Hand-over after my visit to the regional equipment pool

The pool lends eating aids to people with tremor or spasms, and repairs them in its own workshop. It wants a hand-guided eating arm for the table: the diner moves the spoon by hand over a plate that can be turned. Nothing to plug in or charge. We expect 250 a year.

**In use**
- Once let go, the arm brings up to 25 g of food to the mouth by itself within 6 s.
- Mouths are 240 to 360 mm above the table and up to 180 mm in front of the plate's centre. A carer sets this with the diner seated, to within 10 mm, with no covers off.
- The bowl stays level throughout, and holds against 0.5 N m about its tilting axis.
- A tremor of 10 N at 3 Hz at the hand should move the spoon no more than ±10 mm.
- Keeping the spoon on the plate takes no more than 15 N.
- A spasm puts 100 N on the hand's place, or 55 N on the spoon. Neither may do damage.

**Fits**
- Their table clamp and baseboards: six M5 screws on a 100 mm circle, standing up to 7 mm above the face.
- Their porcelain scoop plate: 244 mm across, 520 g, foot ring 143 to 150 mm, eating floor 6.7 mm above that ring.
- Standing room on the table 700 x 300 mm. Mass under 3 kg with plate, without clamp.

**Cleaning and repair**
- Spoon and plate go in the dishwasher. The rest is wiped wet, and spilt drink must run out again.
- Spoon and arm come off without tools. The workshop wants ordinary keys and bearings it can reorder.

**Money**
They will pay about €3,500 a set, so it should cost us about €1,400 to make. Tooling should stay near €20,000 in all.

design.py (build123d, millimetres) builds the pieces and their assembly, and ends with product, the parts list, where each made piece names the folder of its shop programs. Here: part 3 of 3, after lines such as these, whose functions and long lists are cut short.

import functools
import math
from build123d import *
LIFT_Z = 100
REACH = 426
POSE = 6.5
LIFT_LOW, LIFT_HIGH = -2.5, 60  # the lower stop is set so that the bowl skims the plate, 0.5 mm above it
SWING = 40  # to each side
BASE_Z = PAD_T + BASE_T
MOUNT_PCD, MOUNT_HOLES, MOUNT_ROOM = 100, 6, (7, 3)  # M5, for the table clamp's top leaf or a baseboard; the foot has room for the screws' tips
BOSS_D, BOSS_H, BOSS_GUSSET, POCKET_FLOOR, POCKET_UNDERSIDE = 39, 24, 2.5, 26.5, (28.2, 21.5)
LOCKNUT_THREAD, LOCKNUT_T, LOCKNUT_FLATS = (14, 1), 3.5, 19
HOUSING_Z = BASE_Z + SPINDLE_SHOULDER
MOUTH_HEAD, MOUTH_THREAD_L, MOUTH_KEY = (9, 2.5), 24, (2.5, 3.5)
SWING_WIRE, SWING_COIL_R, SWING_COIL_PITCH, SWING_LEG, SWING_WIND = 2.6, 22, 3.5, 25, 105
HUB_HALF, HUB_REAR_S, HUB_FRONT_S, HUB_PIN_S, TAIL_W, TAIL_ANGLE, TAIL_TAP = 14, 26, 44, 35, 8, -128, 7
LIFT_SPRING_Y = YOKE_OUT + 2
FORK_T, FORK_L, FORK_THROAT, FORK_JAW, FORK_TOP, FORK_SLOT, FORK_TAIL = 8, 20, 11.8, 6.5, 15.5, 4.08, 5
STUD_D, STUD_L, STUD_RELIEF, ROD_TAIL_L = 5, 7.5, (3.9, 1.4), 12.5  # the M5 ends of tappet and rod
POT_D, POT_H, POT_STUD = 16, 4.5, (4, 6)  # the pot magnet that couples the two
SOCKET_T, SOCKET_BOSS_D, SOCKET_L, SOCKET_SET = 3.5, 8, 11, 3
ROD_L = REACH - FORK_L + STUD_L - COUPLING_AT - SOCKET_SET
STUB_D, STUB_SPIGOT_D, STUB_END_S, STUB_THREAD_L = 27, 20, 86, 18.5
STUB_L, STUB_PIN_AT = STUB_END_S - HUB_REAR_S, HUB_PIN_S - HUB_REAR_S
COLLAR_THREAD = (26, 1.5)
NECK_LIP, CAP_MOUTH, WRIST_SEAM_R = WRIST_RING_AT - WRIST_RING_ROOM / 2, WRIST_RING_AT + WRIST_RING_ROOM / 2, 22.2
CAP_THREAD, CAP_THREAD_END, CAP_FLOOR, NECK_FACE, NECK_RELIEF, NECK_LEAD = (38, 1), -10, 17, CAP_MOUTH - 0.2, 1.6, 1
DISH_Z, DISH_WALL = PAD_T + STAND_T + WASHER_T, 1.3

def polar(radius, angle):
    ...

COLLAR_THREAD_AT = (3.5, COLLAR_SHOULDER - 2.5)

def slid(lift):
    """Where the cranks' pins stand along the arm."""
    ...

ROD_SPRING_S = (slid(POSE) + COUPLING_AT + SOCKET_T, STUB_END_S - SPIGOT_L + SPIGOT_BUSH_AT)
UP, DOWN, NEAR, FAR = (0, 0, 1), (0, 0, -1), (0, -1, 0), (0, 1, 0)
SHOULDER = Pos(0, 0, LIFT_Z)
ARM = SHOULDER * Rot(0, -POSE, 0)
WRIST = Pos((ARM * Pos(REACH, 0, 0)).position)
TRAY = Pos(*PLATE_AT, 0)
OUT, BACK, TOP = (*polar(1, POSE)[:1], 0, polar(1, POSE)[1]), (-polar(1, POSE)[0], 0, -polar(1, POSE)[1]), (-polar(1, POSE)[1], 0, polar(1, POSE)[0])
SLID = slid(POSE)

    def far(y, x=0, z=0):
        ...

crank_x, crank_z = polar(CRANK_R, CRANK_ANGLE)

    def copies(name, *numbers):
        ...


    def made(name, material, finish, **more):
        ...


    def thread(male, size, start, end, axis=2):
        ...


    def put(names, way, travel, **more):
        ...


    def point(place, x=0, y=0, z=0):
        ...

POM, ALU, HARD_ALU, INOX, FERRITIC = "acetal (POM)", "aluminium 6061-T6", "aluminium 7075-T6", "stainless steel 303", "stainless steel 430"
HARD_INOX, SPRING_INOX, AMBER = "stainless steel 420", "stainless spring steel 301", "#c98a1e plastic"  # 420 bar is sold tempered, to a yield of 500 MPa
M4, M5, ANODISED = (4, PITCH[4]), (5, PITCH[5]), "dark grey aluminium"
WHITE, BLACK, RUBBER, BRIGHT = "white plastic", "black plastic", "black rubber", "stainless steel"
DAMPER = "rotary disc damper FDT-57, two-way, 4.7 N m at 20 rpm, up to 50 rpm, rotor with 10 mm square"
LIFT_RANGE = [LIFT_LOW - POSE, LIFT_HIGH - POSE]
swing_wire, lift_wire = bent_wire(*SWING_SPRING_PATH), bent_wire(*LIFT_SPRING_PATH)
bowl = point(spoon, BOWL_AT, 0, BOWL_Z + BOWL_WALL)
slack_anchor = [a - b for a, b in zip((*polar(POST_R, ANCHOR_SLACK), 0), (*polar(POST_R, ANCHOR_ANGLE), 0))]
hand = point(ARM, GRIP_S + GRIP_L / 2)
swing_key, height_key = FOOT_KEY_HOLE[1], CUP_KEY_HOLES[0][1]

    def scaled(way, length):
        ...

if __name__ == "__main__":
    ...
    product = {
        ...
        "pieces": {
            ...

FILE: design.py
            **made("Peg buffer", "TPU", AMBER),
            **made("Swing spring", SPRING_INOX, BRIGHT),
            **made("Spacer", INOX, BRIGHT),
            **made("Locknut", "brass C360", "brass", threads=[thread(False, LOCKNUT_THREAD, 0, LOCKNUT_T)]),
            **made("Swing housing", ALU, "aluminium"),
            **made("Cup", POM, WHITE),
            **made("Cup seal", "foam", WHITE),
            **made("Cheek", "ABS", WHITE),
            **made("Band lip", "rubber NBR", "white rubber"),
            **made("Plug", "silicone", "#dcdcda plastic"),
            **made("Damper plate", ALU, "aluminium"),
            **made("Spring plate", ALU, "aluminium"),
            **made("Plate stop", ALU, "aluminium"),
            **made("Stop bar", ALU, "aluminium"),
            **made("Fixed crank", ALU, "aluminium"),
            **made("Lift spring", SPRING_INOX, BRIGHT),
            **made("Spring arbor", ALU, "aluminium"),
            **made("Adjuster lug", INOX, BRIGHT),
            **made("Adjuster nut", "brass C360", "brass"),
            **made("Lift hub", ALU, "aluminium"),
            **made("Lift shaft", HARD_INOX, BRIGHT),
            **made("Band", POM, WHITE),
            **made("Stub", ALU, "nickel", threads=[thread(True, COLLAR_THREAD, STUB_L - STUB_THREAD_L, STUB_L)]),
            **made("Tappet bush", POM, WHITE),
            **made("Collar", POM, WHITE, threads=[thread(False, COLLAR_THREAD, *COLLAR_THREAD_AT)]),
            **made("Arm spigot", ALU, "aluminium"),
            **made("Tube", "stainless steel 304", BRIGHT),
            **made("Grip", "silicone", BLACK),
            **made("Rod bush", POM, WHITE),
            **made("Wrist frame", ALU, "aluminium"),
            **made("Wrist neck", POM, WHITE, threads=[thread(True, CAP_THREAD, NECK_FACE + NECK_RELIEF, CAP_THREAD_END)]),
            **made("Wrist cap", POM, WHITE, threads=[thread(False, CAP_THREAD, CAP_MOUTH, CAP_THREAD_END + 0.7)]),
            **made("Fork", HARD_ALU, ANODISED, threads=[thread(False, M5, FORK_THROAT, FORK_L, 0)]),
            **made("Tappet", HARD_ALU, ANODISED, threads=[thread(True, M5, -STUD_L, -STUD_RELIEF[1])]),
            **made("Rod socket", FERRITIC, BRIGHT, threads=[thread(False, M5, 0, SOCKET_L)]),
            **made("Rod", HARD_ALU, ANODISED, threads=[thread(True, M5, 0, ROD_TAIL_L - STUD_RELIEF[1]), thread(True, M5, ROD_L - STUD_L + STUD_RELIEF[1], ROD_L)]),
            **made("Rod spring", "stainless steel 304", BRIGHT),
            **made("Crank sleeve", INOX, BRIGHT),
            **made("Spoon crank", "stainless steel 304", BRIGHT),
            **made("Spoon", HARD_INOX, "white paint"),  # a food-contact coat that bears the dishwasher
            **made("Stand pad", "foam", RUBBER),
            **made("Plate stand", "ABS", BLACK),
            **made("Plate pivot", INOX, BRIGHT),
            **made("Thrust washer", POM, WHITE),
            **made("Plate base", "ABS", BLACK),
            "Plate": {"bought": "glazed porcelain scoop plate, 244 mm", "material": "porcelain", "finish": WHITE, "grams": 520},
            "Damper case": {"bought": DAMPER, "material": "steel", "finish": "zinc steel", "grams": 65},
            "Damper rotor": {"bought": DAMPER, "material": "PA6-GF30", "finish": BLACK, "grams": 10},
            "Dog post": {"bought": "hardened stainless dowel pin ISO 8734 8 x 35, C1", "material": HARD_INOX, "finish": BRIGHT, "grams": 13.6},
            "Key plug": {"bought": "pre-slit silicone plug for a 6 mm hole", "material": "silicone", "finish": WHITE, "grams": 0.1},
            "Wrist bush": {"bought": "polymer sleeve bearing 10 x 12 x 4", "material": POM, "finish": "dark grey plastic", "grams": 0.3},
            "Circlip": {"bought": "stainless circlip DIN 472 32 x 1.2", "material": SPRING_INOX, "finish": BRIGHT, "grams": 2.2, "flexible": True},
            "Hub ring": {"bought": "lip seal G 12 x 19 x 3", "material": "rubber NBR", "finish": "grey rubber", "grams": 1},
            # Holds about 75 N on its 430 keeper, against 59 N for 0.5 N m at the spoon. A harder knock parts it, and it closes again by itself
            "Rod magnet": {"bought": "neodymium pot magnet 16 x 4.5 with M4 stud, 95 N", "material": "steel", "finish": "nickel", "grams": 7,
                           "threads": [thread(True, M4, 0, -POT_STUD[1])]},
            "Shaft pin": {"bought": "coiled spring pin ISO 8750 4 x 24", "material": SPRING_INOX, "finish": BRIGHT, "grams": 1.6},
            "Stub pin": {"bought": "coiled spring pin ISO 8750 4 x 8", "material": SPRING_INOX, "finish": BRIGHT, "grams": 0.5},
            **{name: {"bought": standard} for name, standard in {
                "Shoulder ring": "ORING 99x5", "Wrist ring": "ORING 41x3", "Tube ring": "ORING 20x1.5", "Spoon magnet": "MAGNET 6x6", "Insert": "INSERT M3x3"}.items()},
            **{name: {"bought": standard, "finish": BRIGHT} for name, standard in {  # stainless; the bearings are sealed, and the screws have a locking patch
                "Swing bearing inner": "BEARING 6002", "Swing bearing outer": "BEARING 6002", "Lift bearing inner": "BEARING 6900", "Lift bearing outer": "BEARING 6900",
                "Damper bearing inner": "BEARING 6801", "Damper bearing outer": "BEARING 6801",
                "Spindle screw": "ISO10642 M4x8", "Foot screw": "ISO10642 M4x12", "Post screw": "ISO10642 M5x12", "Short screw": "ISO10642 M3x10", "Crank screw": "ISO10642 M3x16",
                "Housing screw": "ISO4762 M4x16", "Preload screw": "ISO4762 M4x25", "Set screw": "ISO4026 M4x8",
                "Damper screw": "ISO7380 M5x8", "Stop screw": "ISO7380 M5x16", "Cheek screw": "ISO7380 M3x5", "Pivot screw": "ISO10642 M3x6",
                "Peg": "ISO2338 8x18", "Block dowel": "ISO2338 4x8",
                "Yoke dowel": "ISO2338 3x6", "Spindle dowel": "ISO2338 3x6", "Key pin": "ISO2338 3x6", "Tube pin": "ISO2338 3x5",
                "Cap dowel": "ISO2338 2x6", "Cross pin": "ISO2338 2x14", "Fixed crank pin": "ISO2338 4x16", "Spoon crank pin": "ISO2338 4x12"}.items()},
        },

        "bodies": {
            "base": ["Base plate-1"],
            "shoulder": ["Swing housing-1", *copies("Swing bearing outer", 1, 2), "Circlip-1", "Dog post-1", "Dog buffer-1", *copies("Housing screw", 1, 2, 3, 4),
                         *copies("Yoke dowel", 1, 2, 3, 4), *copies("Damper case", 1, 2), *copies("Damper screw", 1, 2, 3, 4), "Cup-1",
                         *copies("Short screw", 1, 2, 3, 4), "Shoulder ring-1", *copies("Cheek", 1, 2), *copies("Insert", 1, 2), *copies("Cheek screw", 1, 2),
                         *copies("Plug", 1, 2), "Damper plate-1", "Spring plate-1", "Damper bearing outer-1", "Lift bearing outer-1", "Plate stop-1", "Stop bar-1",
                         *copies("Buffer", 1, 2, 3, 4), *copies("Stop screw", 1, 2, 3), "Fixed crank-1", "Fixed crank pin-1", *copies("Crank screw", 1, 2),
                         "Lift spring-1", "Adjuster lug-1", "Adjuster nut-1", "Preload screw-1", "Mouth screw-2", "Brake pin-2", *copies("Key plug", 2, 3),
                         "Cup seal-1", *copies("Band lip", 1, 2)],
            "arm": ["Lift hub-1", "Lift shaft-1", "Shaft pin-1", "Damper bearing inner-1", "Lift bearing inner-1", "Damper rotor-2", "Spring arbor-1", "Set screw-1", "Band-1",
                    "Short screw-5", "Stub-1", *copies("Stub pin", 1, 2), "Tappet bush-1", "Collar-1", "Arm spigot-1", "Key pin-1", "Tube-1",
                    *copies("Tube pin", 1, 2), "Grip-1", *copies("Rod bush", 1, 2), "Wrist frame-1", "Cap dowel-1", "Wrist neck-1", "Wrist ring-1", "Wrist cap-1",
                    "Tube ring-1", *copies("Wrist bush", 1, 2), "Hub ring-1", "Rod spring-1", "Peg-1", "Peg buffer-1"],
            "rod": ["Rod-1", *copies("Fork", 1, 2), "Tappet-1", "Rod magnet-1", "Rod socket-1"],
            "spoon": ["Spoon-1", "Crank sleeve-1", "Spoon crank-1", "Spoon crank pin-1", "Cross pin-1", "Spoon magnet-1"],
            "plate": ["Plate base-1", "Plate-1"],
        },
        "joins": [
            ["Pad-1", "Base plate-1", "glue"], ["Stand pad-1", "Plate stand-1", "glue"], ["Spindle dowel-1", "Spindle-1", "press"],
            *[[f"Buffer-{n}", on, "press"] for n, on in enumerate(["Plate stop-1", "Plate stop-1", "Stop bar-1", "Stop bar-1"], 1)], ["Dog buffer-1", "Dog post-1", "press"],
            ["Dog post-1", "Swing housing-1", "press"], ["Peg-1", "Lift hub-1", "press"], ["Peg buffer-1", "Peg-1", "press"], ["Block dowel-1", "Stop block-1", "press"],
            ["Brake pin-1", "Stop block-1", "press"], ["Brake pin-2", "Spring plate-1", "press"],
            *[[f"Key plug-{n}", on, "press"] for n, on in enumerate(["Foot-1", "Cup-1", "Cup-1"], 1)],
            ["Cup seal-1", "Cup-1", "press"], *[[f"Band lip-{n}", f"Cheek-{n}", "glue"] for n in (1, 2)],
            ["Damper rotor-1", "Spindle-1", "glue"], ["Damper rotor-2", "Lift shaft-1", "glue"],  # a removable retaining compound takes the play out of the squares
            *[[f"Swing bearing outer-{n}", "Swing housing-1", "press"] for n in (1, 2)],
            *[[f"Swing bearing inner-{n}", "Spindle-1", "press"] for n in (1, 2)],  # a push fit, which the locknut clamps through the spacer
            ["Circlip-1", "Swing housing-1", "snap"], ["Locknut-1", "Spindle-1", "glue"],  # thread locker on the nut
            *[[f"Yoke dowel-{n}", "Swing housing-1", "press"] for n in (1, 2, 3, 4)],
            *[[f"Insert-{n}", f"Cheek-{n}", "press"] for n in (1, 2)],  # knurled, and melted in
            *[[f"Plug-{n}", "Cup-1", "press"] for n in (1, 2)],
            ["Damper bearing outer-1", "Damper plate-1", "press"], ["Lift bearing outer-1", "Spring plate-1", "press"],
            *[[f"{side} bearing inner-1", "Lift shaft-1", "press"] for side in ("Damper", "Lift")],  # a push fit, against the shaft's collar and the hub's boss
            ["Adjuster lug-1", "Spring plate-1", "press"], ["Fixed crank pin-1", "Fixed crank-1", "press"],
            ["Shaft pin-1", "Lift hub-1", "press"], ["Shaft pin-1", "Lift shaft-1", "press"],
            ["Lift shaft-1", "Lift hub-1", "glue"], ["Stub-1", "Lift hub-1", "glue"],  # retaining compound takes up the sliding fits
            *[[f"Stub pin-{n}", on, "press"] for n in (1, 2) for on in ("Lift hub-1", "Stub-1")], ["Tappet bush-1", "Stub-1", "press"],
            ["Key pin-1", "Arm spigot-1", "press"], ["Rod bush-1", "Arm spigot-1", "press"], ["Rod bush-2", "Wrist frame-1", "press"],
            ["Arm spigot-1", "Tube-1", "glue"], ["Wrist frame-1", "Tube-1", "glue"],  # retaining compound; a pin in a slot clocks each end
            ["Tube pin-1", "Arm spigot-1", "press"], ["Tube pin-2", "Wrist frame-1", "press"], ["Grip-1", "Tube-1", "press"],
            *[[f"Wrist bush-{n}", "Wrist frame-1", "press"] for n in (1, 2)], ["Cap dowel-1", "Wrist frame-1", "glue"],
            # Thread locker; the keeper's is a wicking grade, put on once the bowl is level
            ["Tappet-1", "Fork-1", "glue"], ["Rod magnet-1", "Tappet-1", "glue"], ["Rod-1", "Fork-2", "glue"], ["Rod socket-1", "Rod-1", "glue"],
            ["Rod magnet-1", "Rod socket-1", "magnet"], ["Hub ring-1", "Wrist cap-1", "press"],
            ["Spoon crank pin-1", "Spoon crank-1", "press"], ["Cross pin-1", "Spoon crank-1", "glue"], ["Spoon magnet-1", "Crank sleeve-1", "glue"],
            ["Spoon magnet-1", "Spoon-1", "magnet"],
            ["Plate-1", "Plate base-1", "rests"],
        ],
        "joints": [
            {"name": "swing", "type": "hinge", "on": "base", "moves": "shoulder", "at": [0, 0, HOUSING_Z + BOSS_H / 2], "axis": UP, "range": [-SWING, SWING], "holds_by": "hand"},
            {"name": "lift", "type": "hinge", "on": "shoulder", "moves": "arm", "at": [0, 0, LIFT_Z], "axis": NEAR, "range": LIFT_RANGE, "holds_by": "hand"},
            {"name": "rod", "type": "slide", "on": "arm", "moves": "rod", "at": point(ARM, REACH / 2), "axis": OUT, "range": [slid(LIFT_LOW) - SLID, slid(LIFT_HIGH) - SLID]},
            {"name": "level", "type": "hinge", "on": "arm", "moves": "spoon", "at": point(WRIST), "axis": FAR, "range": LIFT_RANGE},
            {"name": "plate", "type": "hinge", "on": "base", "moves": "plate", "at": point(TRAY, z=DISH_Z), "axis": UP},  # on a stand of its own
        ],
        "stops": [
            {"joint": "swing", "at": -SWING, "between": ["Dog buffer-1", "Mouth screw-1"]}, {"joint": "swing", "at": SWING, "between": ["Dog buffer-1", "Base post-1"]},
            {"joint": "lift", "at": LIFT_RANGE[0], "between": ["Lift hub-1", "Buffer-2"]}, {"joint": "lift", "at": LIFT_RANGE[1], "between": ["Peg buffer-1", "Mouth screw-2"]},
        ],
        "loops": [
            {"between": ["rod", "shoulder"], "type": "slot", "at": point(SHOULDER, crank_x, 0, crank_z), "axis": FAR, "along": TOP},
            {"between": ["rod", "spoon"], "type": "slot", "at": point(WRIST, crank_x, 0, crank_z), "axis": FAR, "along": TOP},
        ],
        "springs": [
            {"copy": "Swing spring-1", "from": ["base", point(Pos(0, 0, BASE_Z + SWING_WIRE / 2), *swing_wire @ 0)],
             "to": ["shoulder", point(Pos(0, 0, BASE_Z + SWING_WIRE / 2), *swing_wire @ 1)]},
            {"copy": "Lift spring-1", "from": ["shoulder", point(SHOULDER * far(LIFT_SPRING_Y), *lift_wire @ 0)],
             "to": ["arm", point(SHOULDER * far(LIFT_SPRING_Y), *lift_wire @ 1)]},
            {"copy": "Rod spring-1", "from": ["rod", point(ARM, ROD_SPRING_S[0])], "to": ["arm", point(ARM, ROD_SPRING_S[1])]},
        ],
        "bends": [[f"Band lip-{n}", "Band-1"] for n in (1, 2)],
        "drives": [],  # the user's hand moves every axis
        "tools": [{"on": "Spoon-1", "at": bowl, "payload_kg": 0.025}],
        "order": [
            {"group": "spindle", "steps": [{"put": ["Spindle-1"]}, put("Spindle dowel-1", DOWN, 10)]},
            {"group": "swing unit", "steps": [
                {"put": ["Swing housing-1"]}, put(["Swing bearing outer-2", "Swing bearing inner-2"], DOWN, 30), put("Circlip-1", DOWN, 20), put("Spacer-1", DOWN, 20),
                put(["Swing bearing outer-1", "Swing bearing inner-1"], DOWN, 15), put("@spindle", DOWN, 45), put("Locknut-1", UP, 20),
                put("Dog post-1", DOWN, 40), put(["Damper case-1", "Damper rotor-1"], UP, 15),
                put(copies("Damper screw", 1, 2), UP, 12), put(copies("Yoke dowel", 1, 2, 3, 4), UP, 10)]},
            {"group": "stub", "steps": [{"put": ["Stub-1"]}, put("Tappet bush-1", BACK, 25)]},
            {"group": "lower stop", "steps": [{"put": ["Plate stop-1"]}, put("Buffer-1", NEAR, 28), put("Buffer-2", FAR, 28)]},
            {"group": "upper stop", "steps": [{"put": ["Stop bar-1"]}, put("Buffer-3", NEAR, 20), put("Buffer-4", FAR, 20)]},
            {"group": "damper side", "steps": [
                {"put": ["Damper plate-1"]}, put(["Damper bearing outer-1", "Damper bearing inner-1"], FAR, 10), put("Fixed crank-1", FAR, 10),
                put(copies("Crank screw", 1, 2), FAR, 25), put("Fixed crank pin-1", FAR, 15), put("@lower stop", FAR, 20), put("@upper stop", FAR, 20),
                put("Stop screw-1", NEAR, 20)]},
            {"group": "spring side", "steps": [
                {"put": ["Spring plate-1"]}, put(["Lift bearing outer-1", "Lift bearing inner-1"], NEAR, 10), put("Adjuster lug-1", FAR, 10), put("Brake pin-2", FAR, 10),
                {"put": ["Mouth screw-2"], "path": [scaled(height_key, -MOUTH_THREAD_L - 0.5), [0, -12, 0]]}]},
            {"group": "block", "steps": [{"put": ["Stop block-1"]}, put("Brake pin-1", UP, 12), put("Mouth screw-1", scaled(swing_key, -1), 28)]},
            {"group": "near cheek", "steps": [{"put": ["Cheek-1"]}, put("Insert-1", NEAR, 15), put("Band lip-1", FAR, 5)]},
            {"group": "far cheek", "steps": [{"put": ["Cheek-2"]}, put("Insert-2", FAR, 15), put("Band lip-2", NEAR, 5)]},
            {"group": "cup", "steps": [{"put": ["Cup-1"]}, put("Shoulder ring-1", UP, 12), put("Cup seal-1", UP, 5)]},
            {"group": "shoulder", "steps": [
                {"put": ["Lift hub-1"]}, put("Peg-1", FAR, 12), put("Peg buffer-1", FAR, 12), put("Lift shaft-1", NEAR, 55), put("Shaft pin-1", TOP, 30), put("Band-1", FAR, 55),
                put("Short screw-5", (polar(1, TAIL_ANGLE + POSE)[0], 0, polar(1, TAIL_ANGLE + POSE)[1]), 15), put("@stub", OUT, 30), put("Stub pin-1", NEAR, 12),
                put("Stub pin-2", FAR, 12), {"put": ["Fork-1"], "path": [list(TOP), [0, -40, 0]]}, put("Tappet-1", OUT, 80), put("Rod magnet-1", OUT, 45),
                put("@damper side", NEAR, 55),
                put("@spring side", FAR, 25), put(copies("Stop screw", 2, 3), FAR, 20), put(["Damper case-2", "Damper rotor-2"], NEAR, 15),
                put(copies("Damper screw", 3, 4), NEAR, 12), put("Spring arbor-1", FAR, 15), put("Set screw-1", OUT, 20),
                put("Lift spring-1", FAR, 20),  # goes on slack with the arm raised, and is wound by its outer leg
                put("Adjuster nut-1", FAR, 20), put("Preload screw-1", (1, 0, 0), 40), put("@swing unit", DOWN, 15), put(copies("Housing screw", 1, 2, 3, 4), DOWN, 25),
                put("@cup", DOWN, 80), put(copies("Short screw", 1, 2, 3, 4), DOWN, 15), put("Dog buffer-1", DOWN, 20),
                put("Swing spring-1", DOWN, 30)]},  # the shoulder stands on its head, and its boss centres the spring
            {"group": "spigot", "steps": [{"put": ["Arm spigot-1"]}, put("Rod bush-1", OUT, 25), put(["Key pin-1", "Tube pin-1"], TOP, 10)]},
            {"group": "crank", "steps": [{"put": ["Spoon crank-1"]}, put("Spoon crank pin-1", FAR, 10)]},
            {"group": "sleeve", "steps": [{"put": ["Crank sleeve-1"]}, put("Spoon magnet-1", FAR, 8)]},
            {"group": "rod", "steps": [{"put": ["Rod-1"]}, put("Fork-2", OUT, 12)]},
            {"group": "wrist", "steps": [
                {"put": ["Wrist frame-1"]}, put("Rod bush-2", BACK, 25), put("Wrist bush-1", NEAR, 10), put("Wrist bush-2", FAR, 10), put("Cap dowel-1", OUT, 8),
                put("Tube pin-2", TOP, 10), put("@rod", OUT, 390), put("@crank", [-v for v in TOP], 25), put("@sleeve", NEAR, 25), put("Cross pin-1", (1, 0, 0), 30)]},
            {"group": "neck", "steps": [{"put": ["Wrist neck-1"]}, put("Tube ring-1", BACK, 16), put("Wrist ring-1", OUT, 15)]},
            {"group": "cap", "steps": [{"put": ["Wrist cap-1"]}, put("Hub ring-1", NEAR, 8)]},
            {"group": "arm", "steps": [
                {"put": ["Tube-1"]}, put("Grip-1", OUT, 230), put("@neck", OUT, 30), put("@wrist", OUT, 345), put("@cap", OUT, 45),
                put("Collar-1", BACK, 50), put("@spigot", BACK, 55), put("Rod spring-1", BACK, 40), put("Rod socket-1", BACK, 15)]},
            {"group": "turntable", "steps": [
                {"put": ["Plate pivot-1"]}, put("Plate base-1", DOWN, 25), put("Thrust washer-1", DOWN, 5), put("Plate stand-1", DOWN, 5), put("Pivot screw-1", DOWN, 10),
                put("Stand pad-1", DOWN, 5)]},
            {"put": ["Base plate-1"]}, put("Base post-1", UP, 20), put("Post screw-1", DOWN, 15), put("Foot-1", UP, 30), put(copies("Foot screw", 1, 2, 3), DOWN, 15),
            {"put": ["@block"], "path": [scaled(swing_key, -14), scaled(UP, 30)]},  # the screw's tail goes into the foot's key hole
            put("Block dowel-1", DOWN, 10), put(copies("Post screw", 3, 4), DOWN, 15), put("Base post-2", UP, 30),
            # With the anchor post at the far end of its slot the spring is slack, and the shoulder goes straight onto its pilot and dowel.
            # Once the spindle is screwed fast, the post gets its screw and is slid back by it, which winds the spring
            put("@shoulder", UP, 40, aside={"Base post-2": slack_anchor}), put(copies("Spindle screw", 1, 2, 3, 4), DOWN, 12), put("Post screw-2", DOWN, 15),
            put("Pad-1", DOWN, 5), put("@near cheek", UP, 100), put("@far cheek", UP, 100),
            put("Cheek screw-1", NEAR, 10), put("Cheek screw-2", FAR, 10), put("Plug-1", NEAR, 8), put("Plug-2", FAR, 8),
            put("Key plug-1", swing_key, 22), put("Key plug-2", height_key, 14), put("Key plug-3", (1, 0, 0), 14),
            put("@arm", OUT, 45),  # straight in on its key; the rod couples itself
            put("Spoon-1", NEAR, 35), put("@turntable", UP, 10), put("Plate-1", UP, 25),
        ],
        "show": [
            {"move": {"swing": 10, "plate": 60}, "seconds": 0.8}, {"move": {"lift": LIFT_RANGE[0]}, "seconds": 0.8}, {"move": {"swing": 0}, "seconds": 1},
            {"move": {"lift": 8}, "seconds": 0.6}, {"move": {"lift": 40, "swing": -SWING}, "seconds": 1.6}, {"move": {"lift": 0, "swing": 0, "plate": 200}, "seconds": 1.6},
        ],
        "stands": False,
        # The table clamp, an accessory, or a baseboard is screwed to the base plate's six M5 holes; the plate's stand clings to the table by its pad
        "mounted": ["Base plate-1", "Stand pad-1"],
        "carries": [{"on": ["Spoon-1"], "newtons": 0.25}],
        "spec": {"size": [600, None, None], "grams": 2650,  # the pieces' sum: 2 kg of arm and 0.65 kg of plate
                 "mates": [["Base plate-1", f"PCD {MOUNT_PCD}"]],
                 "loads": [*({"on": "Grip-1", "newtons": 100, "way": way, "at": hand} for way in (DOWN, UP, NEAR, FAR)),  # a spasm
                           *({"on": "Spoon-1", "newtons": 55, "way": way, "at": bowl} for way in (UP, DOWN, FAR)),  # the same, against the plate or the teeth
                           {"joint": "level", "newton_metres": 0.5}]},
    }
